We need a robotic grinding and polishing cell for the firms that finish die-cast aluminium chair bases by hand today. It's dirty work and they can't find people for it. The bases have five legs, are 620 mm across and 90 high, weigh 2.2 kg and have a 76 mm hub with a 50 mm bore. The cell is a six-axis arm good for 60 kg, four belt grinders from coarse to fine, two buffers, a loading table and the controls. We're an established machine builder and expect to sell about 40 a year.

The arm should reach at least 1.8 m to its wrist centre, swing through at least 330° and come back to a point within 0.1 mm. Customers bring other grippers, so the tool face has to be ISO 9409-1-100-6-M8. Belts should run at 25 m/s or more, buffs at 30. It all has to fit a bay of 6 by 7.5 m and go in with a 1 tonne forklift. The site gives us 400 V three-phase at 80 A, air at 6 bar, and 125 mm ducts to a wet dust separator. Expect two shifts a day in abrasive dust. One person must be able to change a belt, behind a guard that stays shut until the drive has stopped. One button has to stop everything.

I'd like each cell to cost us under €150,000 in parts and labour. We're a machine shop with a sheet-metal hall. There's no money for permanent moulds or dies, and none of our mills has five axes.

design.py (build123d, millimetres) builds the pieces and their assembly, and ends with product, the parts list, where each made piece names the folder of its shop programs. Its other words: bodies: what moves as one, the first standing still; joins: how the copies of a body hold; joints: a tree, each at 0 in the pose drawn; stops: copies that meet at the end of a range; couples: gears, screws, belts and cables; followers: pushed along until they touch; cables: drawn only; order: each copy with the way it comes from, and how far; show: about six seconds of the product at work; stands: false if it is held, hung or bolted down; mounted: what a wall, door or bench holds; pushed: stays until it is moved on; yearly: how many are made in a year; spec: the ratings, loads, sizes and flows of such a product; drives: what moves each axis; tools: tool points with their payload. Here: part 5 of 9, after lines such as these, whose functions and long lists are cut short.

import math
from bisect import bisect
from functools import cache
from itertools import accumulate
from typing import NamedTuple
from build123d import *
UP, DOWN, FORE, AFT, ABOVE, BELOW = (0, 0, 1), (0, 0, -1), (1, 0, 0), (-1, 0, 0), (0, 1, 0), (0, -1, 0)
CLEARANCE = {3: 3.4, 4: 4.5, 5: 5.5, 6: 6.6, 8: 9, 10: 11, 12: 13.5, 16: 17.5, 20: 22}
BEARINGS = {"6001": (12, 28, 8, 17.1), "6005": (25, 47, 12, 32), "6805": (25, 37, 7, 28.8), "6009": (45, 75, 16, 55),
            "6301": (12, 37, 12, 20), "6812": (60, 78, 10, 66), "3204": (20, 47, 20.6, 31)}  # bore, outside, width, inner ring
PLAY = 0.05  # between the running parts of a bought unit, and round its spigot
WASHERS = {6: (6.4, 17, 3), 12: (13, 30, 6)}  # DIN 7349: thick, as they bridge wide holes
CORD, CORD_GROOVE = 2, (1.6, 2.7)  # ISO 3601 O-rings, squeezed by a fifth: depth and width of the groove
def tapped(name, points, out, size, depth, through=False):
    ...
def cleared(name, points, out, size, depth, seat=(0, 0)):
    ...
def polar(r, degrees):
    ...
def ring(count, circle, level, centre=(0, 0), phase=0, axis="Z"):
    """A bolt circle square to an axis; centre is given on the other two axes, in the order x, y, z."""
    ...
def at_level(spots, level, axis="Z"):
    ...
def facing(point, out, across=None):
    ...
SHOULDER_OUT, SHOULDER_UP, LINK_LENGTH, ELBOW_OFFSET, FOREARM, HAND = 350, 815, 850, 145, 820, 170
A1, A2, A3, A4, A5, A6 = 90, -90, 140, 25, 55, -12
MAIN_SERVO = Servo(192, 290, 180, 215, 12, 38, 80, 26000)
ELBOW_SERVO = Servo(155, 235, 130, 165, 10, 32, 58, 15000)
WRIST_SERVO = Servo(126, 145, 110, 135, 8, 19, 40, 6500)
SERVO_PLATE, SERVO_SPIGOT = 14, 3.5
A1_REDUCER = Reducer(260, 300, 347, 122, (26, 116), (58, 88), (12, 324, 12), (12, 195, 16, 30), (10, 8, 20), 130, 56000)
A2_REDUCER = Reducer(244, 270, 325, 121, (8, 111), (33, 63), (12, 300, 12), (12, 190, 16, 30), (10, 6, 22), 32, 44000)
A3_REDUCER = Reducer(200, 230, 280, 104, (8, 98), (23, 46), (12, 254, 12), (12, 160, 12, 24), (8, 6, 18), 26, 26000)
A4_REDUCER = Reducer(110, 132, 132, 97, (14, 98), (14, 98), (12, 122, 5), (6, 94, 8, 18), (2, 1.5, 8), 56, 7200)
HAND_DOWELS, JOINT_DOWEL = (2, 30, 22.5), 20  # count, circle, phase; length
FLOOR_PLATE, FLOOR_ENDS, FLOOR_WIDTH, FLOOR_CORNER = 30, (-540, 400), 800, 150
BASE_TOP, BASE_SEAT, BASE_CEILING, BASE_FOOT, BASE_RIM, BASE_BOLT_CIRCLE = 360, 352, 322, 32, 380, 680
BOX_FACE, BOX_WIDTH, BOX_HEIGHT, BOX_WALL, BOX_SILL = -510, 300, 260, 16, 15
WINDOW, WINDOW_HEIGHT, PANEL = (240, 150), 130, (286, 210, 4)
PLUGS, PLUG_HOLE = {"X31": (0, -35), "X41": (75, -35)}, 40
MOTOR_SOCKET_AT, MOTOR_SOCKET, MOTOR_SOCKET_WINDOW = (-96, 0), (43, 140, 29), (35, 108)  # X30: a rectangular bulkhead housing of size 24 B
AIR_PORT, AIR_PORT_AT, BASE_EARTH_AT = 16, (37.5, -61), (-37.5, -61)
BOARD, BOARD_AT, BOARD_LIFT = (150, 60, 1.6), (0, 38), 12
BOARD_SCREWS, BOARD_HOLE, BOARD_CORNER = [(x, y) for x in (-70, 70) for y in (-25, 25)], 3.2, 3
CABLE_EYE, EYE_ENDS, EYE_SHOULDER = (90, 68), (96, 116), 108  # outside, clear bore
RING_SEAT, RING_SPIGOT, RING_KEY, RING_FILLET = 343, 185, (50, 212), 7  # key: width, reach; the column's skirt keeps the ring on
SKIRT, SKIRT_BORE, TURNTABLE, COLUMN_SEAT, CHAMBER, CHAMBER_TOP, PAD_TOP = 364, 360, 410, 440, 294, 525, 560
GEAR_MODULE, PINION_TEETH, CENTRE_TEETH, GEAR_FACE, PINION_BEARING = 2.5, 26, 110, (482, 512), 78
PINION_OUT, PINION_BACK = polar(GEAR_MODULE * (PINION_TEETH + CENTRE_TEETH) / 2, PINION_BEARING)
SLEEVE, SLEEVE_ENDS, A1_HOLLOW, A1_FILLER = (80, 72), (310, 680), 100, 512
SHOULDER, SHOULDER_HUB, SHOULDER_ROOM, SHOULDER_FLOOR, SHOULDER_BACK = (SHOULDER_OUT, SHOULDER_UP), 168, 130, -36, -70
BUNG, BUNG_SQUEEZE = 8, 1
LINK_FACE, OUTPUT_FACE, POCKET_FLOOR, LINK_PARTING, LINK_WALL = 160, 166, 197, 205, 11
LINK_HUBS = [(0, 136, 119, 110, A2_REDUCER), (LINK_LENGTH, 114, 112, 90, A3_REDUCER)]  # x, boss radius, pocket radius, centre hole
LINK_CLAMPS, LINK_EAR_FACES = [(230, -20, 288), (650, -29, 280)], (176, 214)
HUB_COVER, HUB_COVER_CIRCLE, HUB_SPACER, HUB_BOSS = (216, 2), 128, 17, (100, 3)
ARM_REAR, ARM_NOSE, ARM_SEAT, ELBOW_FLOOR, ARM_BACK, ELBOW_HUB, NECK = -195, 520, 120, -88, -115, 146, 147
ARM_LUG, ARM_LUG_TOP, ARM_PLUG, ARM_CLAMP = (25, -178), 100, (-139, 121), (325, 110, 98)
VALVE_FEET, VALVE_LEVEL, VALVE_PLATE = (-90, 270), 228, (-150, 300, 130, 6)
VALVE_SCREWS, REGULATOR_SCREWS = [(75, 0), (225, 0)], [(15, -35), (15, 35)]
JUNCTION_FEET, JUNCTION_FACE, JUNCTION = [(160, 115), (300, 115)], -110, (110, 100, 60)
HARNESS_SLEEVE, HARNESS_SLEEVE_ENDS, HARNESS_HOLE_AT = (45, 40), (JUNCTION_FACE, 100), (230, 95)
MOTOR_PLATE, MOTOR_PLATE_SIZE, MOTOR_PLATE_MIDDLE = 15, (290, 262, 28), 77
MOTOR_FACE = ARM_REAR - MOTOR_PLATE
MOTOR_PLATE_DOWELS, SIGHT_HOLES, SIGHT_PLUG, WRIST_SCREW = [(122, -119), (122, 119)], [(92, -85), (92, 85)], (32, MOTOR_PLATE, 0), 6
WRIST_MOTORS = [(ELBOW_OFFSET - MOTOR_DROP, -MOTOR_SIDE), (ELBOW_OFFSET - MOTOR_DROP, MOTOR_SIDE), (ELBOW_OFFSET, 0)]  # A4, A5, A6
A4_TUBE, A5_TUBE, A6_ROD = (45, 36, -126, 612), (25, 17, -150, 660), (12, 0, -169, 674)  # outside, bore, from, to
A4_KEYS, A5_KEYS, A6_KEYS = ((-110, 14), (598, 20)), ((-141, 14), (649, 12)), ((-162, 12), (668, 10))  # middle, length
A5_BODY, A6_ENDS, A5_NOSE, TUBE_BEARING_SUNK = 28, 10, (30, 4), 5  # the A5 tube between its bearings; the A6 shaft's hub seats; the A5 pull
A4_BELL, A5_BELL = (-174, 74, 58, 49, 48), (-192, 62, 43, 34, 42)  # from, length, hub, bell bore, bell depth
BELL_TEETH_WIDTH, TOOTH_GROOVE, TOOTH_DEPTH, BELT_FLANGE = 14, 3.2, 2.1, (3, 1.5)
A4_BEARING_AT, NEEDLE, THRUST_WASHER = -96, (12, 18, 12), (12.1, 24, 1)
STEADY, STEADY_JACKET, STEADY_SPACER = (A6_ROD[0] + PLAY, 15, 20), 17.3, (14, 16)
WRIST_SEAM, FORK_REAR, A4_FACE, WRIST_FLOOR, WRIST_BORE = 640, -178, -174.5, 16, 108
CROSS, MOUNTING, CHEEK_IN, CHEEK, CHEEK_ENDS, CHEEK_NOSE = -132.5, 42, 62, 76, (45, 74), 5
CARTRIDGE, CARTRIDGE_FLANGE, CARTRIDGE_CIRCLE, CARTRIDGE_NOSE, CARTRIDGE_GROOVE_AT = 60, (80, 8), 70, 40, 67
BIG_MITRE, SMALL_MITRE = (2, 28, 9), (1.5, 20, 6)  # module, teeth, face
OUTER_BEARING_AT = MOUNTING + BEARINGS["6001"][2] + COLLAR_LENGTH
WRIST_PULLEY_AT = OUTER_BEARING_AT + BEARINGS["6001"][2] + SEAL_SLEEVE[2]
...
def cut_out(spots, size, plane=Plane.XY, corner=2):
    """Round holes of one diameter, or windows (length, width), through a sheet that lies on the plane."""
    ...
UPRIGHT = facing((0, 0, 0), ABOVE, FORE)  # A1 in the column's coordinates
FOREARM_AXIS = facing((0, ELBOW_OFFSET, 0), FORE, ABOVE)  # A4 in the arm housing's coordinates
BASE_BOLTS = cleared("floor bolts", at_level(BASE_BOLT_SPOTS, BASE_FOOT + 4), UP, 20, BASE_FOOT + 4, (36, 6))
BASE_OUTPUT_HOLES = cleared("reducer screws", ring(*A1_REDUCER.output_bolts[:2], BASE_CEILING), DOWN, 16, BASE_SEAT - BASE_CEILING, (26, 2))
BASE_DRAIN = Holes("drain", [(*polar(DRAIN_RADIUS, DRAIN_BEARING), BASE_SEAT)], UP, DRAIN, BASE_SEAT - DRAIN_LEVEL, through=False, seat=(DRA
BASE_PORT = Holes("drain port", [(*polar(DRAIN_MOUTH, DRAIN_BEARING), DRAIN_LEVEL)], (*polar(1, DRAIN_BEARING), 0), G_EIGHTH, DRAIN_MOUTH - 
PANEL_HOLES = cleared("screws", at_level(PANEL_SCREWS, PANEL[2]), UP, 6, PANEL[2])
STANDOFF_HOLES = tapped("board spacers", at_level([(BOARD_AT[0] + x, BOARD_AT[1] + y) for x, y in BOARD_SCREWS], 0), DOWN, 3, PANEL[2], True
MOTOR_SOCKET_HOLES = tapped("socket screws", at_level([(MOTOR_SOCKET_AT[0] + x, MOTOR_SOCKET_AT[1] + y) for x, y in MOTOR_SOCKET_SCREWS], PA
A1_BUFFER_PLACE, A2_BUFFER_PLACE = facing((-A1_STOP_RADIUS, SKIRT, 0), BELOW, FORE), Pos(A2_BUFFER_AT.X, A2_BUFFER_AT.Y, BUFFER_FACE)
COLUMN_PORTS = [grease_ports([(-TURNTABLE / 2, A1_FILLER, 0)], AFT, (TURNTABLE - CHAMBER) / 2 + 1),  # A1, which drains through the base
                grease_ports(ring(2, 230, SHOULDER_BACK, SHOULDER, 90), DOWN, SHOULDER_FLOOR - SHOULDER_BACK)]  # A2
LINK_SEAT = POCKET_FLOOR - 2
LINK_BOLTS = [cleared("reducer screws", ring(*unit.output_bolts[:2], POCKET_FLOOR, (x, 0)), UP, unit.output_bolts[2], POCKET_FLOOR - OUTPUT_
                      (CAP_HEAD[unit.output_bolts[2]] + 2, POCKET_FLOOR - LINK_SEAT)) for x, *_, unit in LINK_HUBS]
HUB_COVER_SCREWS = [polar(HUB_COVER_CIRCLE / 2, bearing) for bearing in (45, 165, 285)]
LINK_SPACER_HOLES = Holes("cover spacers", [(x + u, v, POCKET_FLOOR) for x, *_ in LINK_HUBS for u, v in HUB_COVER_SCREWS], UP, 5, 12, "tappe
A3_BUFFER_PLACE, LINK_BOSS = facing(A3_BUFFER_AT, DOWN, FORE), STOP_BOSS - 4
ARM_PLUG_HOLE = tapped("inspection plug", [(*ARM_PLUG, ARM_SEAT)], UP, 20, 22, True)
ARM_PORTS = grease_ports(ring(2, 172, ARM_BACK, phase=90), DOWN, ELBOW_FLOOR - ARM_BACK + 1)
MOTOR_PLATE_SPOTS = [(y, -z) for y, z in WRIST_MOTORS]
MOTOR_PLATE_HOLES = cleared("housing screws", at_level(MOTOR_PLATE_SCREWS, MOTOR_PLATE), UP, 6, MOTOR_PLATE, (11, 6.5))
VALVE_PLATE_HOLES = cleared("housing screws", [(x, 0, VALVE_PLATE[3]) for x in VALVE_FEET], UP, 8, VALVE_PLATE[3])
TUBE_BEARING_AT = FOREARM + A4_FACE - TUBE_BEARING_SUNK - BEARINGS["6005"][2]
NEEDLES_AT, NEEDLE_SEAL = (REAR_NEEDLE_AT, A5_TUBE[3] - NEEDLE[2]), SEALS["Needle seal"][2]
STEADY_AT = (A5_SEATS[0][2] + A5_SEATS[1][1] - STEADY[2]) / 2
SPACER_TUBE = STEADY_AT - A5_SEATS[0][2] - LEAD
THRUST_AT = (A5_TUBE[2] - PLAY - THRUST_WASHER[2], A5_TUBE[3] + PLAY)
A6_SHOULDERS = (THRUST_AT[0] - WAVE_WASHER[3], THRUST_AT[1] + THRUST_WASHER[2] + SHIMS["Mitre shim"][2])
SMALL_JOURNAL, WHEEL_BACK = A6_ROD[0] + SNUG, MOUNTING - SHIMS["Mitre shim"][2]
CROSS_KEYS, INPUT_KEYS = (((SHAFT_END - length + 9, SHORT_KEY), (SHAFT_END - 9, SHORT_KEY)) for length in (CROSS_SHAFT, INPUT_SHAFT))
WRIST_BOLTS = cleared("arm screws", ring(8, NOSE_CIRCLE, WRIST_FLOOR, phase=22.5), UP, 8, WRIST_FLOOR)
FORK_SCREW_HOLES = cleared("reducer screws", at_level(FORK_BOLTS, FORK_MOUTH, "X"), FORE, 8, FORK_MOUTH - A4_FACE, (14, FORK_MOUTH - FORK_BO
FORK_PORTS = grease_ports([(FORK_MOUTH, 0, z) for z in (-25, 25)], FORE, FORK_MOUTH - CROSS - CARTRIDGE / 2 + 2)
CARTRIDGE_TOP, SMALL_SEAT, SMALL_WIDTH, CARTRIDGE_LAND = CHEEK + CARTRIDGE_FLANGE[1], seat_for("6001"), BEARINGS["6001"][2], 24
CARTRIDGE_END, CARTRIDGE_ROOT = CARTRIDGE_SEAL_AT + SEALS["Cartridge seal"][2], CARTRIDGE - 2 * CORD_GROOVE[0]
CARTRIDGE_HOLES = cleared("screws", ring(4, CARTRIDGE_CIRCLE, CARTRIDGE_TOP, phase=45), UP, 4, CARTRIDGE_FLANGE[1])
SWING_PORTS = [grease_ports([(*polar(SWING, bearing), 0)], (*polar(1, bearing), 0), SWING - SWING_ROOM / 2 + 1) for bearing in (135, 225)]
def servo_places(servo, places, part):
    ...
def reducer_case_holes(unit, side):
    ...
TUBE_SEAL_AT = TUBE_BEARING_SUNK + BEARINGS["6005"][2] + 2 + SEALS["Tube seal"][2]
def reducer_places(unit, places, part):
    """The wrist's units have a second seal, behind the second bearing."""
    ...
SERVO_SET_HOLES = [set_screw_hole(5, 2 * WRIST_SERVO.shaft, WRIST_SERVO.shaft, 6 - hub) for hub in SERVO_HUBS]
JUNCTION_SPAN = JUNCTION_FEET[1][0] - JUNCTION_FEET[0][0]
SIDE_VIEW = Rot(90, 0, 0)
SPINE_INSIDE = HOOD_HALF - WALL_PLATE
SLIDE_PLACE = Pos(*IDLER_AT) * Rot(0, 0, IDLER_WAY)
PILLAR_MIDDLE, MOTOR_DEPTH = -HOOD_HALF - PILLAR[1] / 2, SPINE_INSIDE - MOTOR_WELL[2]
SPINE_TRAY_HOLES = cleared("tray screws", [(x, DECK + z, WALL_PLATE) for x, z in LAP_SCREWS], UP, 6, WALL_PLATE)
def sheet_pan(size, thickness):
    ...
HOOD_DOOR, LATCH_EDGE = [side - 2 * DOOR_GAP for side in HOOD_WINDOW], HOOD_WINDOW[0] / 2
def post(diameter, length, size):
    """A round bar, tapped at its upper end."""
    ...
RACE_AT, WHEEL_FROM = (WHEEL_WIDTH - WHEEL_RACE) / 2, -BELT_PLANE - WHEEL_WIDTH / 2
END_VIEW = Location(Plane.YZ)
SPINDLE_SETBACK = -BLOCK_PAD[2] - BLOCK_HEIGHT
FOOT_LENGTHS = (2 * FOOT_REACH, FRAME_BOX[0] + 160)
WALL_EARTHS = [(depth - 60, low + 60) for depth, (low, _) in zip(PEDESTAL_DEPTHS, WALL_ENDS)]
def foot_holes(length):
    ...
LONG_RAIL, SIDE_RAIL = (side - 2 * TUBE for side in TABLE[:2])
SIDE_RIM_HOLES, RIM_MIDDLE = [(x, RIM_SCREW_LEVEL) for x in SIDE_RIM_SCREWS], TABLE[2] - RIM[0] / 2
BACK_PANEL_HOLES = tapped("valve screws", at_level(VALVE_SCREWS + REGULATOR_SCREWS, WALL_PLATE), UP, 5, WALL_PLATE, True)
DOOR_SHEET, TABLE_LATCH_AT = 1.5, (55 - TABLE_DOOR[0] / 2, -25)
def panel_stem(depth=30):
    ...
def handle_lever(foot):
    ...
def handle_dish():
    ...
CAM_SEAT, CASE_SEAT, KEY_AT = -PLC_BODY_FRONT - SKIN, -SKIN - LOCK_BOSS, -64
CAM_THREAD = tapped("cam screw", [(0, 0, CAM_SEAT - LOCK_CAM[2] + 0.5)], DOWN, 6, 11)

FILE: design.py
PINION_SEAT, ROD_LEVELS = CASE_SEAT - 0.2, (CASE_SEAT - 1.2 - LOCK_ROD[1], CASE_SEAT - 1.2)
ROD_LANE, ROD_TRAVEL = (-LOCK_PINION / 2 - LOCK_ROD[0], -LOCK_PINION / 2), math.radians(LOCK_TURN) * LOCK_PINION / 2


def lock_square(z0, z1, play=0, mode=Mode.ADD):
    block(*[(-LOCK_SQUARE / 2 - play, LOCK_SQUARE / 2 + play)] * 2, (z0, z1), mode)


def make_door_lock():
    with BuildPart() as lock:
        handle_dish()
        barrel(12 + 2 * PLAY, -16, 6, mode=Mode.SUBTRACT)
        barrel(16, -10 - PLAY, -4 + PLAY, mode=Mode.SUBTRACT)
    return lock.part


def make_lock_spindle():
    """With the lever that turns it; the key only frees the lever."""
    with BuildPart() as spindle:
        handle_lever(6.2)
        barrel(12, PINION_SEAT, 18)
        barrel(15.8, -10, -4)
        lock_square(CAM_THREAD.points[0][2], PINION_SEAT)
        barrel(13, 18, 20, Pos(0, KEY_AT))
        with BuildSketch(Plane.YZ), Locations((KEY_AT, 32)):  # the key's bow
            RectangleRounded(22, 26, 8)
            Circle(2.5, mode=Mode.SUBTRACT)
        extrude(amount=1, both=True)
        sink(CAM_THREAD)
    return spindle.part


def make_lock_cam():
    """Its ramp runs up behind the cabinet's lip, and draws the door on to its seal."""
    (reach, width, thickness), (run, rise) = LOCK_CAM, CAM_RAMP
    with BuildPart() as cam:
        extrude(hull([(0, 0, width / 2), (8 - reach, 0, 8)]), thickness, dir=UP)
        extrude(outline([(-reach, 0), (run - reach, 0), (-reach, rise)], Plane.XZ), width, both=True, mode=Mode.SUBTRACT)
        lock_square(0, thickness, PLAY, Mode.SUBTRACT)
    return cam.part


def rod_way(xs, ys):
    block((xs[0] - PLAY, xs[1] + PLAY), ys, (ROD_LEVELS[0] - PLAY, ROD_LEVELS[1] + PLAY), Mode.SUBTRACT)


def lock_housing(size, screws, middle=0):
    """A block with two ears, on the door's bosses."""
    width, length, height = size
    block((middle - width / 2, middle + width / 2), (-length / 2, length / 2), (CASE_SEAT - height, CASE_SEAT))
    block((middle + screws[0] - 8, middle + screws[1] + 8), (-8, 8), (CASE_SEAT - LOCK_EAR, CASE_SEAT))
    cut_out([(middle + x, 0) for x in screws], CLEARANCE[5], Plane.XY.offset(CASE_SEAT))


def make_lock_case():  # a lug on each rod ends its travel in a pocket
    with BuildPart() as case:
        lock_housing(LOCK_CASE, CASE_SCREWS)
        barrel(16 + 2 * PLAY, CAM_SEAT, CASE_SEAT, mode=Mode.SUBTRACT)
        barrel(LOCK_PINION + 1, ROD_LEVELS[0] - PLAY, ROD_LEVELS[1] + PLAY, mode=Mode.SUBTRACT)
        for way in (1, -1):
            rod_way(sorted(way * x for x in ROD_LANE), (-LOCK_CASE[1], LOCK_CASE[1]))
            rod_way(sorted(way * x for x in (ROD_LANE[0] - 4, ROD_LANE[0])), (way * (ROD_LUG[0] - ROD_TRAVEL), way * ROD_LUG[1]))
    return case.part


def make_lock_pinion():
    with BuildPart() as pinion:
        barrel(LOCK_PINION - 0.2, *ROD_LEVELS)
        barrel(16, CAM_SEAT, PINION_SEAT)
        lock_square(CAM_SEAT, PINION_SEAT, PLAY, Mode.SUBTRACT)
    return pinion.part


def make_lock_rod(edge):
    """Its tongue runs up a ramp behind the lintel, whose edge lies so far from the spindle."""
    (back, front), (overlap, thickness), (run, rise) = ROD_LEVELS, ROD_TONGUE, ROD_RAMP
    tip, rear = edge + overlap, CAM_SEAT - thickness
    side = [(-10, front), (edge - 4, front), (edge - 4, CAM_SEAT), (tip - run, CAM_SEAT), (tip, CAM_SEAT - rise), (tip, rear), (edge - 22, rear), (edge - 22, back), (-10, back)]
    with BuildPart() as rod:
        extrude(outline(side, Plane.YZ.offset(ROD_LANE[0])), LOCK_ROD[0], dir=FORE)
        block((ROD_LANE[0] - 4, ROD_LANE[0]), ROD_LUG, ROD_LEVELS)
    return rod.part


@cache
def make_rod_guide():
    with BuildPart() as guide:
        lock_housing(ROD_GUIDE, GUIDE_SCREWS, sum(ROD_LANE) / 2)
        rod_way(ROD_LANE, (-ROD_GUIDE[1], ROD_GUIDE[1]))
    return guide.part


@cache
def make_lock_boss():
    return post(LOCK_BOSS, LOCK_BOSS, 5)


# ======================================================================================================================
# Controls
# ======================================================================================================================

PLC_ROOF = PLC[2] - ROOF_PLATE
PLC_DOOR = (PLC[0], PLC[2] - PLC_PLINTH - 6)
PLC_DOOR_MIDDLE = PLC_PLINTH + 5 + PLC_DOOR[1] / 2
on_plc_door = lambda x, z: (x - PLC[0] / 2, PLC_DOOR_MIDDLE - z)
CONTROLS = [(x, z) for z in CONTROL_ROWS for x in CONTROL_COLUMNS]
SCREEN_SCREWS = [(way * (SCREEN[0] / 2 - 9), 0) for way in (-1, 1)]
GEAR_MIDDLE, GEAR_POST = (PLC[0] / 2, 900), PLC[1] - SKIN - GEAR_PLATE_AT - GEAR_PLATE[2]
GEAR_POSTS = [(GEAR_MIDDLE[0] + a * 340, GEAR_MIDDLE[1] + b * 690) for a in (-1, 1) for b in (-1, 1)]
RAIL_SCREWS, INVERTER_SCREWS = (10 - DIN_LENGTH / 2, DIN_LENGTH / 2 - 10), (-130, 130)
GEAR_PLATE_THREADS = tapped("rail and inverter screws", at_level([(GEAR_MIDDLE[0] + x, z) for z in DIN_RAILS for x in RAIL_SCREWS]
                                                                  + [(x, z + way) for x, z in INVERTERS for way in INVERTER_SCREWS], GEAR_PLATE[2]), UP, 4, GEAR_PLATE[2], True)
CABLE_ENTRY, PLINTH_LEDGE, REAR_WINDOW_DROP = 300, 6, 60
OPENING_LEVELS = (PLC_PLINTH + PLC_LIP, PLC_ROOF - PLC_LIP)
OPENING, OPENING_MIDDLE = (PLC[0] - 2 * PLC_LIP, OPENING_LEVELS[1] - OPENING_LEVELS[0]), sum(OPENING_LEVELS) / 2
ROD_EDGES = (OPENING_LEVELS[1] - PLC_LATCH_AT[1], PLC_LATCH_AT[1] - OPENING_LEVELS[0])
RIM_BARS = (OPENING[0], OPENING[1] + 2 * SEAL_RIM[0])


def make_cabinet_plinth():
    with BuildPart() as plinth:
        pan(PLC[0] + 2 * PLINTH_LEDGE, PLC[1] + 2 * PLINTH_LEDGE, PLC_PLINTH, SKIN)
        cut_out([(0, PLC[1] / 2 - CABLE_ENTRY)], FLOOR_WINDOW, corner=10)  # cables
        cut_out([(0, REAR_WINDOW_DROP)], REAR_WINDOW, Plane.XZ.offset(PLC[1] / 2 + PLINTH_LEDGE), 10)
    return plinth.part


def make_cabinet_shell():
    width, depth, front = *PLC[:2], PLC_BODY_FRONT
    with BuildPart() as shell:
        extrude(folded([(width - PLC_LIP, front), (width, front), (width, depth), (0, depth), (0, front), (PLC_LIP, front)], SKIN, Plane.XY.offset(PLC_PLINTH)), PLC_ROOF - PLC_PLINTH)
        cut_out([MAIN_SWITCH_AT, KEY_SWITCH_AT], CONTROL_HOLE, Plane.YZ)
        cut_out([(MAIN_SWITCH_AT[0] + y, MAIN_SWITCH_AT[1] + z) for y, z in ISOLATOR_SCREWS], CLEARANCE[4], Plane.YZ)
        cut_out(VENTS_AT, (VENT, VENT), Plane.YZ.offset(width))
    return shell.part


def make_cabinet_roof():
    with BuildPart() as roof:
        plate(PLC[0], PLC[1] - PLC_BODY_FRONT, ROOF_PLATE, 2 * SKIN, (PLC[0] / 2, (PLC[1] + PLC_BODY_FRONT) / 2))
        cut_out([STACK_AT], CONTROL_HOLE)
        cut_out(PLC_EYES, CLEARANCE[12])
    return roof.part


@cache
def make_cabinet_lintel():  # with the shell's lips, these two carry the seal's rim
    with BuildPart() as lintel:
        plate(PLC[0] - 2 * PLC_LIP, PLC_LIP, SKIN)
    return lintel.part


def rim_bar(length):
    with BuildPart() as bar:
        plate(*SEAL_RIM, length)
    return bar.part


@cache
def make_seal_crossbar():
    return rim_bar(RIM_BARS[0])


@cache
def make_seal_upright():
    return rim_bar(RIM_BARS[1])


def make_door_seal():
    width, height = DOOR_SEAL
    with BuildPart() as seal:
        with BuildSketch():
            RectangleRounded(*(side + SEAL_RIM[0] + width for side in OPENING), width / 2)
            RectangleRounded(*(side + SEAL_RIM[0] - width for side in OPENING), 2, mode=Mode.SUBTRACT)
        extrude(amount=height)
    return seal.part


def make_window_frame(window, opening):
    """Rubber that buttons into a cable window, as a grommet does."""
    with BuildPart() as frame:
        for grow, z0, z1 in ((6, -3, 0), (0, 0, SKIN), (0.8, SKIN, SKIN + 3)):
            with BuildSketch(Plane.XY.offset(z0)):
                RectangleRounded(*(side + 2 * grow for side in window), 10 + grow)
            extrude(amount=z1 - z0)
        cut_out([(0, 0)], opening, corner=6)
    return frame.part


@cache
def make_anchor_lug():
    with BuildPart() as lug:
        plate(*ANCHOR_LUG)
        cut_out([(0, 5)], 14)
    return lug.part


@cache
def make_earth_boss():
    return post(POST, EARTH_BOSS, 6)


def make_cabinet_door():
    screen = on_plc_door(*SCREEN_AT)
    with BuildPart() as door:
        pan(*PLC_DOOR, DOOR_DEPTH, SKIN)
        cut_out([on_plc_door(*spot) for spot in (*CONTROLS, PLC_LATCH_AT)], CONTROL_HOLE)
        cut_out([screen], (SCREEN[0] - 38, SCREEN[1] - 28))
        cut_out([(screen[0] + x, screen[1]) for x, _ in SCREEN_SCREWS], CLEARANCE[5])
    return door.part


def make_gear_plate():
    with BuildPart() as gear_plate:
        plate(*GEAR_PLATE, 5, GEAR_MIDDLE)
        cut_out(GEAR_POSTS, CLEARANCE[8])
        sink(GEAR_PLATE_THREADS)
    return gear_plate.part


@cache
def make_gear_post():
    return post(POST, GEAR_POST, 8)


def make_controller_plinth():
    return sheet_pan(CONTROLLER_PLINTH, BOX_SHEET)


def make_vent(depth):
    """A louvred filter that snaps into its window; the fan stands behind it."""
    with BuildPart() as vent:
        plate(VENT + 27, VENT + 27, 8, 6)
        extrude(outline([(a * (VENT - 0.4) / 2, b * (VENT - 0.4) / 2) for a, b in ((-1, -1), (1, -1), (1, 1), (-1, 1))], radii=3), -depth)
        block((-VENT / 2 - 0.5, VENT / 2 + 0.5), (-15, 15), (-SKIN - 3, -SKIN))
        with BuildSketch(Plane.XY.offset(3)), GridLocations(0, 16, 1, 10):
            Rectangle(VENT - 20, 8)
        extrude(amount=5, mode=Mode.SUBTRACT)
    return vent.part


@cache
def make_din_rail():  # EN 60715, 35 x 7.5
    side = [(17.5, 7.5), (12.5, 7.5), (12.5, 1), (-12.5, 1), (-12.5, 7.5), (-17.5, 7.5), (-17.5, 6.5), (-13.5, 6.5), (-13.5, 0), (13.5, 0), (13.5, 6.5), (17.5, 6.5)]
    with BuildPart() as rail:
        extrude(outline(side, Plane.YZ), DIN_LENGTH / 2, both=True)
        cut_out([(x, 0) for x in RAIL_SCREWS], CLEARANCE[4])
    return rail.part


@cache
def make_rail_module(width, height, depth):
    """Switchgear that clips over the rail's flanges, with its terminal steps."""
    side = [(17.5, 7.5), (17.5, 6.5), (17, 6.5), (17.5, 4), (height / 2, 4), (height / 2, depth * 0.6), (height / 4, depth * 0.6), (height / 4, depth)]
    with BuildPart() as module:
        extrude(outline(side + [(-y, z) for y, z in side[::-1]], Plane.YZ), width / 2, both=True)
    return module.part


@cache
def make_inverter():
    width, height, depth = INVERTER
    with BuildPart() as inverter:
        plate(width, height + 44, 4, 4)
        block((-width / 2, width / 2), (-height / 2, height / 2), (0, depth))
        block((-35, 35), (10, 100), (depth, depth + 10))
        cut_out([(0, y) for y in INVERTER_SCREWS], CLEARANCE[4])
    return inverter.part


SCREEN_THREADS = tapped("screws", at_level(SCREEN_SCREWS, 0), DOWN, 5, 7)


def make_touch_panel():
    with BuildPart() as screen:
        plate(*SCREEN, 12, 6)
        block((20 - SCREEN[0] / 2, SCREEN[0] / 2 - 20), (15 - SCREEN[1] / 2, SCREEN[1] / 2 - 15), (-40, 0))
        block((30 - SCREEN[0] / 2, SCREEN[0] / 2 - 30), (25 - SCREEN[1] / 2, SCREEN[1] / 2 - 25), (9, 12), Mode.SUBTRACT)
        sink(SCREEN_THREADS)
    return screen.part


def make_screen_glass(length, width):
    with BuildPart() as glass:
        plate(length, width, 2)
    return glass.part


ISOLATOR_HOLES = cleared("screws", at_level(ISOLATOR_SCREWS, 10), UP, 4, 10, (8, 4))
ISOLATOR_THREADS = tapped("screws", at_level(ISOLATOR_SCREWS, -SKIN), UP, 4, 10)


def make_main_switch_body():
    with BuildPart() as body:
        block(*((-side / 2, side / 2) for side in ISOLATOR[:2]), (-SKIN - ISOLATOR[2], -SKIN))
        barrel(CONTROL_HOLE, -46, 0, mode=Mode.SUBTRACT)
        sink(ISOLATOR_THREADS)
    return body.part


@cache
def make_control(kind):
    """A 22 mm panel control."""
    with BuildPart() as control:
        panel_stem(45)
        if kind == "stop":
            spin([(0, 0), (15, 0), (15, 16), (21, 18), (21, 28), (12, 34), (0, 35)])
        elif kind == "isolator":
            plate(90, 90, 10, 6)
            barrel(70, 10, 24)
            block((-10, 10), (-38, 38), (24, 48))
            sink(ISOLATOR_HOLES)
        elif kind == "valve":
            plate(45, 70, 10, 4)
            block((-5, 5), (-8, 30), (10, 26))
        elif kind == "regulator":
            spin([(0, 0), (16, 0), (16, 6), (11, 6), (11, 12), (15, 12), (14, 32), (0, 32)])
        else:
            spin([(0, 0), (16, 0), (16, 10), (12, 11), (12, 15), (0, 15)])
        if kind == "selector":
            block((-4, 4), (-14, 14), (15, 30))
    return control.part


STACK_FOOT, STACK_TIER = 220, 57


def make_stack_foot():
    with BuildPart() as foot:
        panel_stem(15)
        spin([(0, 0), (30, 0), (30, 12), (22, 16), (22, 110), (27, 115), (27, STACK_FOOT), (0, STACK_FOOT)])
    return foot.part


def make_stack_tier():
    with BuildPart() as tier:
        spin([(0, 0), (27, 0), (27, STACK_TIER - 8), (25, STACK_TIER - 7), (25, STACK_TIER), (0, STACK_TIER)])
    return tier.part


def lifting_eye(at=Location()):
    barrel(30, 0, 12, at)
    with Locations(at * Pos(0, 0, 30) * Rot(90, 0, 0)):
        Torus(21, 6)


@cache
def make_eye_bolt():  # DIN 580 M12
    with BuildPart() as bolt:
        lifting_eye()
        barrel(12, -20, 0)
    return bolt.part


CONTROLLER_DOOR, CONTROLLER_BAY, CONTROLLER_SEAMS = ((105, 775), (280, 930)), ((95, 740), (115, 270)), (100, 945)


def make_controller():
    width, depth, height = CONTROLLER
    with BuildPart() as cabinet:
        plate(width, depth, height, 6, (width / 2, depth / 2))
        block(CONTROLLER_BAY[0], (0, 140), CONTROLLER_BAY[1], Mode.SUBTRACT)  # the plug bay
        block((70, width - 70), (0, depth), (0, 90), Mode.SUBTRACT)
        block((0, 3), (70, depth - 70), (110, height - 60), Mode.SUBTRACT)
        for k in range(4):
            block((150 + 140 * k, 220 + 140 * k), (50, 140), (170, 250))
        barrel(76, 0, 22, facing((55, 0, 890), BELOW))  # main switch
        block((47, 63), (-44, -22), (856, 924))
        for level in CONTROLLER_SEAMS:
            with BuildSketch(Plane.XY.offset(level)), Locations((width / 2, depth / 2)):
                Rectangle(width + 2, depth + 2)
                RectangleRounded(width - 4, depth - 4, 4, mode=Mode.SUBTRACT)
            extrude(amount=3, mode=Mode.SUBTRACT)
        for x in (50, width - 50):
            for y in (50, depth - 50):
                lifting_eye(Pos(x, y, height))
    return cabinet.part


def make_controller_door():
    with BuildPart() as door:
        block(CONTROLLER_DOOR[0], (-14, 0), CONTROLLER_DOOR[1])
        fillet(door.edges().filter_by(Axis.Z).group_by(Axis.Y)[0], 8)
    return door.part


PENDANT, PENDANT_AT = (240, 290, 45), Pos(610, -95, 775) * Rot(68, 0, 0)


def make_door_fitting(xs, zs, depth):
    """A flap or a lever in its frame, with its lock in the upper left corner."""
    face, rim, lock = -14 - depth, 8, (xs[0] + 25, zs[1] - 27)
    with BuildPart() as fitting:
        block(xs, (face, -14), zs)
        fillet(fitting.edges().filter_by(Axis.Y), rim)
        with BuildSketch(Plane.XZ.offset(-face)), Locations((sum(xs) / 2, sum(zs) / 2)):
            RectangleRounded(xs[1] - xs[0] - rim, zs[1] - zs[0] - rim, rim / 2)
            RectangleRounded(xs[1] - xs[0] - rim - 4, zs[1] - zs[0] - rim - 4, rim / 4, mode=Mode.SUBTRACT)
        extrude(amount=-2, mode=Mode.SUBTRACT)
        barrel(22, 0, 4, facing((lock[0], face, lock[1]), BELOW))
    return fitting.part


def make_pendant():
    """The teach pendant on its holder, with the hook for its cable."""
    with BuildPart() as pendant:
        with BuildSketch(Plane(PENDANT_AT)):
            RectangleRounded(*PENDANT[:2], 40)
        extrude(amount=PENDANT[2])
        block((500, 720), (-20, -14), (630, 920))
        block((510, 710), (-75, -14), (850, 880))
        block((510, 710), (-185, -14), (630, 645))
        block((595, 625), (-30, -14), (470, 860))
        block((595, 625), (-90, -14), (465, 480))
    return pendant.part


def make_pendant_stop():
    with BuildPart() as button:
        spin([(0, 0), (9, 0), (9, 8), (15, 10), (15, 18), (9, 22), (0, 22)])
    return button.part


# ======================================================================================================================
# Where each copy stands
# ======================================================================================================================

FLIP = Rot(180, 0, 0)


def lift(z):
    return Pos(0, 0, z)


def screwed(holes, frames):
    return [place for frame in frames for place in seats(holes, frame)]


def set_screwed(hole, shaft, length, frames):
    """The tip bears on the shaft."""
    return [frame * facing((0, shaft / 2 + length, hole.points[0][2]), ABOVE) for frame in frames]


def keyed(frame, shaft, keys):
    return [frame * key_place(shaft, middle) for middle, _ in keys]


PLUG_PANEL = BASE_FRAME * facing((BOX_FACE, 0, WINDOW_HEIGHT), AFT, BELOW)
BOARD_PLACE = PLUG_PANEL * Pos(*BOARD_AT, -BOARD_LIFT) * FLIP
A1_UNIT = BASE_FRAME * lift(BASE_SEAT)

A1_MOTOR = Pos(PINION_OUT, PINION_BACK, FLOOR_PLATE + PAD_TOP)
A1_ROTOR = A1_MOTOR * Rot(0, 0, PINION_BEARING + 180 / PINION_TEETH)
A1_PINION = A1_ROTOR * lift(-MAIN_SERVO.reach)
A2_UNIT, A2_MOTOR = (COLUMN_FRAME * Pos(*SHOULDER, z) * FLIP for z in (OUTPUT_FACE, SHOULDER_BACK))
A3_UNIT, A3_MOTOR = (ARM_FRAME * lift(z) * FLIP for z in (OUTPUT_FACE, ARM_BACK))
A4_UNIT = ARM_FRAME * facing((FOREARM + A4_FACE, ELBOW_OFFSET, 0), AFT, ABOVE)
HAND_UNITS = [FORK_FRAME * lift(A5_FACE), SWING_FRAME * facing((A6_FACE, 0, 0), AFT, ABOVE)]
HAND_OUTPUTS = [SWING_FRAME * lift(A5_FACE), HAND_UNITS[1] * Rot(0, 0, -A6)]
REAR_PLATE = ARM_FRAME * facing((ARM_REAR, 0, 0), AFT, ABOVE)
PLATE_PINS = [REAR_PLATE * Pos(*spot, -JOINT_DOWEL / 2) for spot in MOTOR_PLATE_DOWELS]  # a round one, and a diamond pin whose lands lie square to the line between them
MAIN_MOTORS, REAR_MOTORS = [A1_MOTOR, A2_MOTOR], [REAR_PLATE * Pos(*spot, MOTOR_PLATE) for spot in MOTOR_PLATE_SPOTS]
A4_LINE = ARM_FRAME * FOREARM_AXIS
A5_LINE, A6_LINE = (FORK_FRAME * facing((-FOREARM, 0, 0), FORE, key) for key in (UP, DOWN))
CROSS_LINES = [FORK_FRAME * facing((CROSS, 0, 0), UP, AFT) * Rot(0, 0, 180 / BIG_MITRE[1]),  # A5
               FORK_FRAME * facing((CROSS, 0, 0), DOWN, AFT) * Rot(0, 0, 180 / SMALL_MITRE[1]),  # A6
               SWING_FRAME * facing((0, 0, 0), DOWN, FORE) * Rot(0, 0, 180 / SMALL_MITRE[1]),  # A6, on the A5 axis
               SWING_FRAME * facing((0, 0, 0), FORE, DOWN)]  # A6, into its reducer
CARTRIDGES = [FORK_FRAME * facing((x, 0, 0), out, FORE) for x, out in ((CROSS, UP), (CROSS, DOWN), (0, DOWN))]
CHEEKS = [FORK_FRAME * facing((0, 0, side * CHEEK), (0, 0, side), FORE) for side in (1, -1)]
VALVE_DECK = ARM_FRAME * Pos(0, VALVE_LEVEL) * UPRIGHT
JUNCTION_PLACE = ARM_FRAME * Pos((JUNCTION_FEET[0][0] + JUNCTION_FEET[1][0]) / 2, JUNCTION_FEET[0][1], JUNCTION_FACE) * FLIP
CLAMPS = [*(LINK_FRAME * Pos(spot) for spot in LINK_CLAMPS), ARM_FRAME * Pos(ARM_CLAMP) * Rot(0, 0, A3 + A2)]
HUB_COVERS = [LINK_FRAME * Pos(x, 0, LINK_SEAT + HUB_SPACER) for x, *_ in LINK_HUBS]
JAWS = [TOOL_FRAME * lift(JAW_TOP) * Rot(0, 0, bearing) for bearing in JAW_BEARINGS]
GRIPPER_FACE = TOOL_FRAME * lift(ADAPTER[1] + GRIPPER[1])
STOPS = [COLUMN_FRAME * A2_BUFFER_PLACE, LINK_FRAME * A3_BUFFER_PLACE, COLUMN_FRAME * A1_BUFFER_PLACE]
ROLLERS = [cheek * Pos(*ROLLER_AT) for cheek in CHEEKS]
GREASE_PORTS = {"cell": (BASE_FRAME, [BASE_PORT]), "column": (COLUMN_FRAME, COLUMN_PORTS), "forearm": (ARM_FRAME, [ARM_PORTS]), "fork": (FORK_FRAME, [FORK_PORTS]), "swing": (SWING_FRAME, SWING_PORTS)}

SIDES = [grinder * SIDE_VIEW for grinder in GRINDERS]
WHEEL_ARMS = [(k, z) for k, heights in enumerate(ARM_HEIGHTS) for z in heights]
ARM_PLACES = [SIDES[k] * Pos(0, z, -ARM_PLANE) for k, z in WHEEL_ARMS]
CONTACTS = [SIDES[k] * Pos(WHEEL_OUT, z, WHEEL_FROM) for k, z in WHEEL_ARMS]
IDLERS = [side * Pos(*IDLER_AT, WHEEL_FROM) for side in SIDES]
SLIDES = [side * SLIDE_PLACE * lift(SPINE_INSIDE - ROCKER - SLIDE[2]) for side in SIDES]
GRINDER_MOTORS = [side * Pos(*DRIVE_AT, MOTOR_DEPTH) for side in SIDES]
SPINES, HOOD_WRAPS = ([side * lift(z) for side in SIDES] for z in (SPINE_INSIDE, SKIN - HOOD_HALF))
SERVICE_COVERS = [spine * Pos(*SERVICE_AT) * FLIP for spine in SPINES]
PILLAR_COVERS = [side * Pos(*PILLAR_COVER_AT, HOOD_HALF + PILLAR[1]) for side in SIDES]
HOOD_SIDES = [side * lift(-HOOD_HALF) for side in SIDES]
HOOD_DOORS = [side * Pos(*HOOD_WINDOW_AT) for side in HOOD_SIDES]
INTERLOCKS = [door * Pos(LATCH_EDGE, 0, SKIN) for door in HOOD_DOORS]
AIR_PANELS = [grinder * facing((PILLAR_FROM, PILLAR_MIDDLE, z), AFT, ABOVE) for grinder in GRINDERS for z in AIR_CONTROLS]
LAP_PLACES = screwed(SPINE_TRAY_HOLES, [SPINES[k] for k in WITH_TRAY])

SPINDLES = [buffer * Pos(0, SPINDLE_SETBACK, z) * END_VIEW for buffer, z in zip(BUFFERS, SPINDLE_HEIGHTS)]
ARBORS = [spindle * end for spindle in SPINDLES for end in (FLIP, Location())]
BUFFER_MOTORS = [buffer * Pos(MOTOR_FROM, y, MOTOR_HEIGHT) * END_VIEW for buffer, y in zip(BUFFERS, MOTOR_SETBACKS)]
TENSIONERS = [motor * facing((*TENSIONER_AT, -BUFFER_BULKHEAD[1]), DOWN, polar(1, TENSIONER_WAY)) for motor in BUFFER_MOTORS]
GUARD_WRAPS = [SPINDLES[0] * lift(x) for x in (SKIN - GUARD_SIDES[1], GUARD_SIDES[0] + SKIN)]
BUFF_WRAPS = [HOODED_BUFFER * Pos(x, 0) * END_VIEW for x in (SKIN - BUFF_HOOD_SIDES[1], BUFF_HOOD_SIDES[0] + SKIN)]
BAFFLES = [HOODED_BUFFER * facing((way * (BUFF_HOOD_SIDES[1] - SKIN), *spot), (-way, 0, 0), ABOVE) for spot in BAFFLES_AT for way in (-1, 1)]
BAFFLE_SEATS = [at * Pos(0, y, -SKIN) * FLIP for at in BAFFLES[:2] for y in BAFFLE_SCREWS]
LEVER_SEATS = [HOODED_BUFFER * facing((way * BUFF_HOOD_SIDES[1], BAFFLES_AT[1][0], BAFFLES_AT[1][1] + BAFFLE_SCREWS[1]), (way, 0, 0), (0, way, 0)) for way in (-1, 1)]
OPEN_FEET = [OPEN_BUFFER * Pos(-FOOT_LENGTHS[0] / 2, y, FOOT_BAR[1] / 2) * END_VIEW for y in (29, PEDESTAL_DEPTHS[0] - 29)]
HOODED_FEET = [HOODED_BUFFER * Pos(-FOOT_LENGTHS[1] / 2, FRAME_MIDDLE + way * (FRAME_BOX[1] / 2 - 25), FOOT_BAR[1] / 2) * END_VIEW for way in (-1, 1)]
FOOT_SEATS = [at for feet, length in zip((OPEN_FEET, HOODED_FEET), FOOT_LENGTHS) for at in screwed(foot_holes(length)[1], feet)]
HOODED_FACES = [HOODED_BUFFER * Pos(0, y) * SIDE_VIEW for y in (WALL_PLATE, PEDESTAL_DEPTHS[1])]
PILLOWS = [spindle * lift(x) for spindle in SPINDLES for x in (-BLOCK_AT, BLOCK_AT)]
GUNS = [OPEN_BUFFER * Pos(x, GUN_SETBACK, OPEN_TOP) for x in (-GUN_AT, GUN_AT)]
SPRAYS = [HOODED_BUFFER * Pos(way * (BUFF_HOOD_SIDES[0] + SKIN), *SPRAY_AT) * Rot(0, 0, 90 - 90 * way) * END_VIEW for way in (-1, 1)]
BUFF_FACE = SPINDLE_SHOULDER + BUFF_FLANGE[1]

TABLE_FACES = [TABLE_FRAME * Pos(TABLE[0] / 2, TABLE[1] / 2) * Rot(0, 0, 90 * k) * Pos(0, -TABLE[1 - k % 2] / 2) for k in range(4)]  # front, right, back, left
LEGS = [face * Pos((TUBE - TABLE[k % 2]) / 2, TUBE / 2) for k, face in enumerate(TABLE_FACES)]
FEET = [leg * Pos(-15, -15, FOOT_LIFT) for leg in LEGS]
PANEL_MIDDLE, PANEL_INSET = (LOW_RAIL[1] + HIGH_RAIL[0]) / 2, 2 * TOP_RAIL_WALL
FRONT_RIMS, SIDE_RIMS = ([face * lift(RIM_MIDDLE) * SIDE_VIEW for face in TABLE_FACES[k::2]] for k in range(2))
INWARD = Rot(-90, 0, 0)
TABLE_DOORS = [TABLE_FACES[0] * Pos(way * (TABLE_DOOR[0] + DOOR_GAP) / 2, 0, PANEL_MIDDLE) * INWARD for way in (-1, 1)]
VALVE_SEATS = [VALVE_DECK * lift(VALVE_PLATE[3]), TABLE_FACES[2] * Pos(0, PANEL_INSET + BACK_PANEL_HOLES.depth, PANEL_MIDDLE) * INWARD]
HINGES = [*(TABLE_FACES[0] * Pos(way * (LONG_RAIL - DOOR_GAP) / 2, 0, z) * Rot(0, 90 + 90 * way, 0) for way in (-1, 1) for z in TABLE_HINGES),
          *(PLC_FRAME * Pos(PLC[0], (DOOR_DEPTH + PLC_BODY_FRONT) / 2, z) * Rot(0, 0, 90) * Rot(0, 180, 0) for z in PLC_HINGES),
          *(grinder * Pos(HOOD_WINDOW_AT[0] - LATCH_EDGE + DOOR_GAP / 2, HOOD_HALF, z) * FLIP for grinder in GRINDERS for z in HOOD_HINGES)]
PLC_FRONT, GEAR_FRONT = PLC_FRAME * SIDE_VIEW, PLC_FRAME * Pos(0, GEAR_PLATE_AT) * SIDE_VIEW
HANDLES = [TABLE_DOORS[1] * Pos(*TABLE_LATCH_AT) * FLIP, PLC_FRONT * Pos(*PLC_LATCH_AT)]
BUTTONS = [PLC_FRONT * Pos(*spot) for spot in CONTROLS]
LOCK_RODS = [HANDLES[1] * Rot(0, 0, turn) for turn in (0, 180)]
ROD_GUIDES = [rod * Pos(0, edge - ROD_GUIDE_BACK) for rod, edge in zip(LOCK_RODS, ROD_EDGES)]
LOCK_BOSSES = [at * Pos(middle + x, 0, -SKIN) * FLIP for at, middle, screws in ((HANDLES[1], 0, CASE_SCREWS), *((guide, sum(ROD_LANE) / 2, GUIDE_SCREWS) for guide in ROD_GUIDES)) for x in screws]
RIM_MIDDLE_AT = PLC_FRAME * Pos(PLC[0] / 2, PLC_BODY_FRONT - SEAL_RIM[1] / 2, OPENING_MIDDLE)
SIDE_SWITCHES = [PLC_FRAME * facing((0, *spot), AFT, ABOVE) for spot in (MAIN_SWITCH_AT, KEY_SWITCH_AT)]
STACK = PLC_FRAME * Pos(*STACK_AT, PLC[2])
RAILS = [GEAR_FRONT * Pos(GEAR_MIDDLE[0], z) for z in DIN_RAILS]
TABLE_BACK = TABLE_FACES[2] * Pos(0, PANEL_INSET, PANEL_MIDDLE) * INWARD
SERVO_PULLEYS = [ARM_FRAME * facing((bell[0], *spot), FORE, ABOVE) for bell, spot in zip((A4_BELL, A5_BELL), WRIST_MOTORS)]
DRIVE_WHEELS = [side * Pos(*DRIVE_AT, WHEEL_FROM) for side in SIDES]
MOTOR_PULLEYS = [motor * lift(PULLEY_AT - PULLEY_WIDTH / 2 - MOTOR_FROM) for motor in BUFFER_MOTORS]
BELT_COVERS = [motor * lift(-MOTOR_FROM - PEDESTAL_HALF) * FLIP for motor in BUFFER_MOTORS]
GUARD_DOORS = [arbor * lift(GUARD_SIDES[1] - SKIN) for arbor in ARBORS[:2]]
CATCHES = [TABLE_FACES[0] * Pos(way * CATCH_AT, TUBE / 2, LOW_RAIL[1]) for way in (-1, 1)]
EARTH_BOSSES = [PLC_FRAME * facing((x, y, z), out, FORE) for (x, z), y, out in ((SHELL_EARTH_AT, PLC[1] - SKIN, BELOW), (DOOR_EARTH_AT, SKIN, ABOVE))]
EARTHS = [PLUG_PANEL * Pos(*BASE_EARTH_AT, PANEL[2]) * Rot(0, 0, -90), *(side * Pos(*SPINE_EARTH_AT, HOOD_HALF) for side in SIDES),
          *(buffer * Pos(PEDESTAL_HALF, *spot) * END_VIEW for buffer, spot in zip(BUFFERS, WALL_EARTHS)), TABLE_BACK * Pos(*TABLE_EARTH_AT) * FLIP,
          *(boss * lift(EARTH_BOSS) for boss in EARTH_BOSSES)]  # arm, grinders, buffers, table, cabinet, its door
CONTROLLER_PLACE = CONTROLLER_FRAME * lift(CONTROLLER_PLINTH[2])


def servo_copies(name, servo, cases, rotors, washer=0):
    heads = [at * Pos(spot) for at in cases for spot in ring(4, servo.circle, SERVO_PLATE, phase=45)]
    return {f"{name} case": cases, f"{name} rotor": rotors, f"{name} screw": [at * lift(washer) for at in heads], **({f"{name} washer": heads} if washer else {}),
            **{f"{name} {part}": servo_places(servo, cases, part) for part in ("stator", "brake", "resolver", "bearing")}}


def reducer_copies(name, unit, cases, outputs, inputs):
    return {f"{name} case": cases, f"{name} output": outputs, f"{name} input": inputs, **{f"{name} {part}": reducer_places(unit, cases, part) for part in ("bearing", "seal")}}


def bearing_copies(number, places):
    return {f"Bearing {number} {race}": places for race in ("inner", "outer")}


SET_SCREWS = {"Pulley set screw": (5, 8), "Hub set screw": (8, 12)}
PLACES = {
    # base
    "Floor plate": [Rot(0, 0, -A1)],
    "Base": [BASE_FRAME],
    "Base bolt": seats(BASE_BOLTS, BASE_FRAME),
    "Plug panel": [PLUG_PANEL],
    "Plug panel screw": seats(PANEL_HOLES, PLUG_PANEL),
    "Panel socket": [PLUG_PANEL * Pos(*spot, PANEL[2]) for spot in PLUGS.values()],
    "Socket nut": [PLUG_PANEL * Pos(*spot) * FLIP for spot in PLUGS.values()],
    "Motor socket": [PLUG_PANEL * Pos(*MOTOR_SOCKET_AT, PANEL[2])],
    "Motor socket screw": [at * lift(5) for at in seats(MOTOR_SOCKET_HOLES, PLUG_PANEL)],
    "Air port": [PLUG_PANEL * Pos(*AIR_PORT_AT, PANEL[2])],
    "Air port nut": [PLUG_PANEL * Pos(*AIR_PORT_AT) * FLIP],
    "Earth lug": EARTHS,
    "Base earth screw": [EARTHS[0] * lift(1)],
    "Earth nut": [PLUG_PANEL * Pos(*BASE_EARTH_AT) * FLIP],
    "Earth screw": [lug * lift(1) for lug in EARTHS[1:]],
    "Board spacer": seats(STANDOFF_HOLES, PLUG_PANEL),
    "Resolver board": [BOARD_PLACE],
    "Board screw": [BOARD_PLACE * Pos(*spot, BOARD[2]) for spot in BOARD_SCREWS],
    # A1 and A2
    **reducer_copies("A1 reducer", A1_REDUCER, [A1_UNIT], [A1_UNIT], [A1_UNIT * Rot(0, 0, A1 + PINION_BEARING)]),
    "A1 output screw": seats(BASE_OUTPUT_HOLES, BASE_FRAME),
    "A1 case screw": seats(reducer_case_holes(A1_REDUCER, -1), A1_UNIT),
    "Column": [COLUMN_FRAME],
    "Cable sleeve": [BASE_FRAME * lift(SLEEVE_ENDS[0])],
    "Sleeve seal": [A1_UNIT],
    "Drain O-ring": [at * lift(CORD / 2) for at in seats(BASE_DRAIN, BASE_FRAME)],
    "Cable bung": [lift(FLOOR_PLATE + SLEEVE_ENDS[1] - BUNG), BASE_FRAME * lift(EYE_SHOULDER - BUNG)],  # their holes are in line with A1 at 0
    "Stop ring": [BASE_FRAME * lift(RING_SEAT)],
    "Grease plug": [at * lift(-1) for frame, ports in GREASE_PORTS.values() for holes in ports for at in seats(holes, frame)],
    "A1 pinion": [A1_PINION],
    **servo_copies("Main servo", MAIN_SERVO, MAIN_MOTORS, [A1_ROTOR, A2_MOTOR]),
    **reducer_copies("A2 reducer", A2_REDUCER, [A2_UNIT], [A2_UNIT], [A2_UNIT]),
    "A2 case screw": seats(reducer_case_holes(A2_REDUCER, -1), A2_UNIT),
    "A2 output screw": seats(LINK_BOLTS[0], LINK_FRAME),
    "Stop pin": STOPS,
    "Stop buffer": STOPS,
    # link arm and A3
    "Link arm": [LINK_FRAME],
    "Hub spacer": seats(LINK_SPACER_HOLES, LINK_FRAME),
    "Hub cover": HUB_COVERS,
    "Hub boss": [cover * lift(HUB_COVER[1]) for cover in HUB_COVERS],
    "Hub cover screw": [cover * Pos(*spot, HUB_COVER[1]) for cover in HUB_COVERS for spot in HUB_COVER_SCREWS],
    "Conduit clamp": CLAMPS,
    "Clamp screw": [clamp * lift(6) for clamp in CLAMPS],
    **reducer_copies("A3 reducer", A3_REDUCER, [A3_UNIT], [LINK_FRAME * Pos(LINK_LENGTH, 0, OUTPUT_FACE) * FLIP], [A3_UNIT]),
    "A3 case screw": seats(reducer_case_holes(A3_REDUCER, -1), A3_UNIT),
    "A3 output screw": seats(LINK_BOLTS[1], LINK_FRAME),
    **servo_copies("Elbow servo", ELBOW_SERVO, [A3_MOTOR], [A3_MOTOR]),
    # arm housing and the wrist's drives
    "Arm housing": [ARM_FRAME],
    "Inspection plug": seats(ARM_PLUG_HOLE, ARM_FRAME),
    "Motor plate": [REAR_PLATE],
    "Motor plate screw": seats(MOTOR_PLATE_HOLES, REAR_PLATE),
    "Plate dowel": PLATE_PINS[:1],
    "Sight plug": [REAR_PLATE * Pos(*spot, MOTOR_PLATE) * FLIP for spot in SIGHT_HOLES],
    "Harness sleeve": [ARM_FRAME * Pos(*HARNESS_HOLE_AT)],
    **servo_copies("Wrist servo", WRIST_SERVO, REAR_MOTORS, [*REAR_MOTORS[:2], A6_LINE * lift(MOTOR_FACE) * FLIP], WASHERS[WRIST_SCREW][2]),
    "A4 servo pulley": SERVO_PULLEYS[:1],
    "A5 servo pulley": SERVO_PULLEYS[1:],
    "Pulley set screw": [at for hole, pulley in zip(SERVO_SET_HOLES, SERVO_PULLEYS) for at in set_screwed(hole, WRIST_SERVO.shaft, SET_SCREWS["Pulley set screw"][1], [pulley])],
    "Rear belt": [ARM_FRAME * facing((bell[0] + BELL_TEETH_WIDTH / 2, ELBOW_OFFSET, 0), FORE, (0, y - ELBOW_OFFSET, z)) for bell, (y, z) in zip((A4_BELL, A5_BELL), WRIST_MOTORS)],
    "A4 tube": [A4_LINE],
    "A4 pulley": [A4_LINE * lift(A4_BELL[0])],
    "A4 pulley key": keyed(A4_LINE, A4_TUBE[0], A4_KEYS[:1]),
    "A4 input key": keyed(A4_LINE, A4_TUBE[0], A4_KEYS[1:]),
    **bearing_copies("6009", [A4_LINE * lift(A4_BEARING_AT)]),
    **bearing_copies("6805", [A4_LINE * lift(A4_TUBE[2])]),
    "A5 tube": [A5_LINE],
    "A5 pulley": [A5_LINE * lift(A5_BELL[0])],
    "A5 pulley key": keyed(A5_LINE, A5_TUBE[0], A5_KEYS[:1]),
    "A5 pinion key": keyed(A5_LINE, A5_TUBE[0], A5_KEYS[1:]),
    **bearing_copies("6005", [A4_UNIT * lift(TUBE_BEARING_SUNK)]),
    "Tube seal": [A4_UNIT * lift(TUBE_SEAL_AT) * FLIP],
    "Pinion shim": [A5_LINE * lift(TUBE_BEARING_AT + BEARINGS["6005"][2])],
    "Needle bush": [A5_LINE * lift(z) for z in NEEDLES_AT],
    "Needle seal": [A5_LINE * lift(z - NEEDLE_SEAL) for z in NEEDLES_AT],

    "A6 shaft": [A6_LINE],
    **{name: [A5_LINE * lift(STEADY_AT)] for name in ("Steady bush", "Steady jacket")},
    "Steady spacer": [A5_LINE * lift(z) for z in (STEADY_AT - SPACER_TUBE, STEADY_AT + STEADY[2])],
    "Thrust washer": [A6_LINE * lift(z) for z in THRUST_AT],
    "Wave washer": [A6_LINE * lift(A6_SHOULDERS[0])],
    "Coupling": [A6_LINE],
    "Coupling key": keyed(A6_LINE, A6_ENDS, A6_KEYS[:1]),
    "A6 pinion key": keyed(A6_LINE, A6_ENDS, A6_KEYS[1:]),
    "Short key": [*(at for line in CROSS_LINES for at in keyed(line, A6_ROD[0], CROSS_KEYS)), *keyed(FORK_FRAME, A6_ROD[0], INPUT_KEYS)],
    "Valve plate": [VALVE_DECK],
    "Valve plate screw": seats(VALVE_PLATE_HOLES, VALVE_DECK),
    "Valve island": VALVE_SEATS,
    "Air regulator": VALVE_SEATS,
    "Valve screw": [seat * Pos(*spot, 6) for seat in VALVE_SEATS for spot in VALVE_SCREWS + REGULATOR_SCREWS],
    "Junction box": [JUNCTION_PLACE],
    "Junction box screw": [JUNCTION_PLACE * Pos(way * JUNCTION_SPAN / 2, 0, 6) for way in (-1, 1)],
    # wrist
    "Wrist housing": [A4_LINE * lift(ARM_NOSE)],
    "Wrist housing screw": seats(WRIST_BOLTS, A4_LINE * lift(ARM_NOSE)),
    **reducer_copies("A4 reducer", A4_REDUCER, [A4_UNIT], [FORK_FRAME * facing((A4_FACE, 0, 0), AFT, ABOVE)], [A4_UNIT]),
    "A4 case screw": seats(reducer_case_holes(A4_REDUCER, -1), A4_UNIT),
    "Fork": [FORK_FRAME],
    "Fork screw": seats(FORK_SCREW_HOLES, FORK_FRAME),
    "A5 mitre pinion": [FORK_FRAME * facing((CROSS, 0, 0), AFT, UP)],
    "A6 mitre pinion": [FORK_FRAME * facing((CROSS, 0, 0), AFT, DOWN)],
    "A5 mitre wheel": CROSS_LINES[:1],
    "A6 mitre wheel": CROSS_LINES[1:],
    "Mitre shim": [*(line * lift(WHEEL_BACK) for line in CROSS_LINES), A6_LINE * lift(THRUST_AT[1] + THRUST_WASHER[2])],
    "Cross shaft": CROSS_LINES[:3],
    "A6 input shaft": CROSS_LINES[3:],
    "Seal sleeve": [line * lift(OUTER_BEARING_AT + SMALL_WIDTH) for line in CROSS_LINES[:3]],
    "Cartridge seal": [at * lift(CARTRIDGE_END) * FLIP for at in CARTRIDGES],
    "Cartridge O-ring": [at * lift(CARTRIDGE_GROOVE_AT + CORD_GROOVE[1] / 2) for at in CARTRIDGES],
    "Cartridge": CARTRIDGES,
    "Cartridge screw": screwed(CARTRIDGE_HOLES, CARTRIDGES),
    **bearing_copies("6001", [at * lift(z) for at in CARTRIDGES for z in (MOUNTING, OUTER_BEARING_AT)]),
    "A5 input shaft": [FORK_FRAME],
    "Wrist pulley": [at * lift(WRIST_PULLEY_AT) for at in CROSS_LINES[:2]],
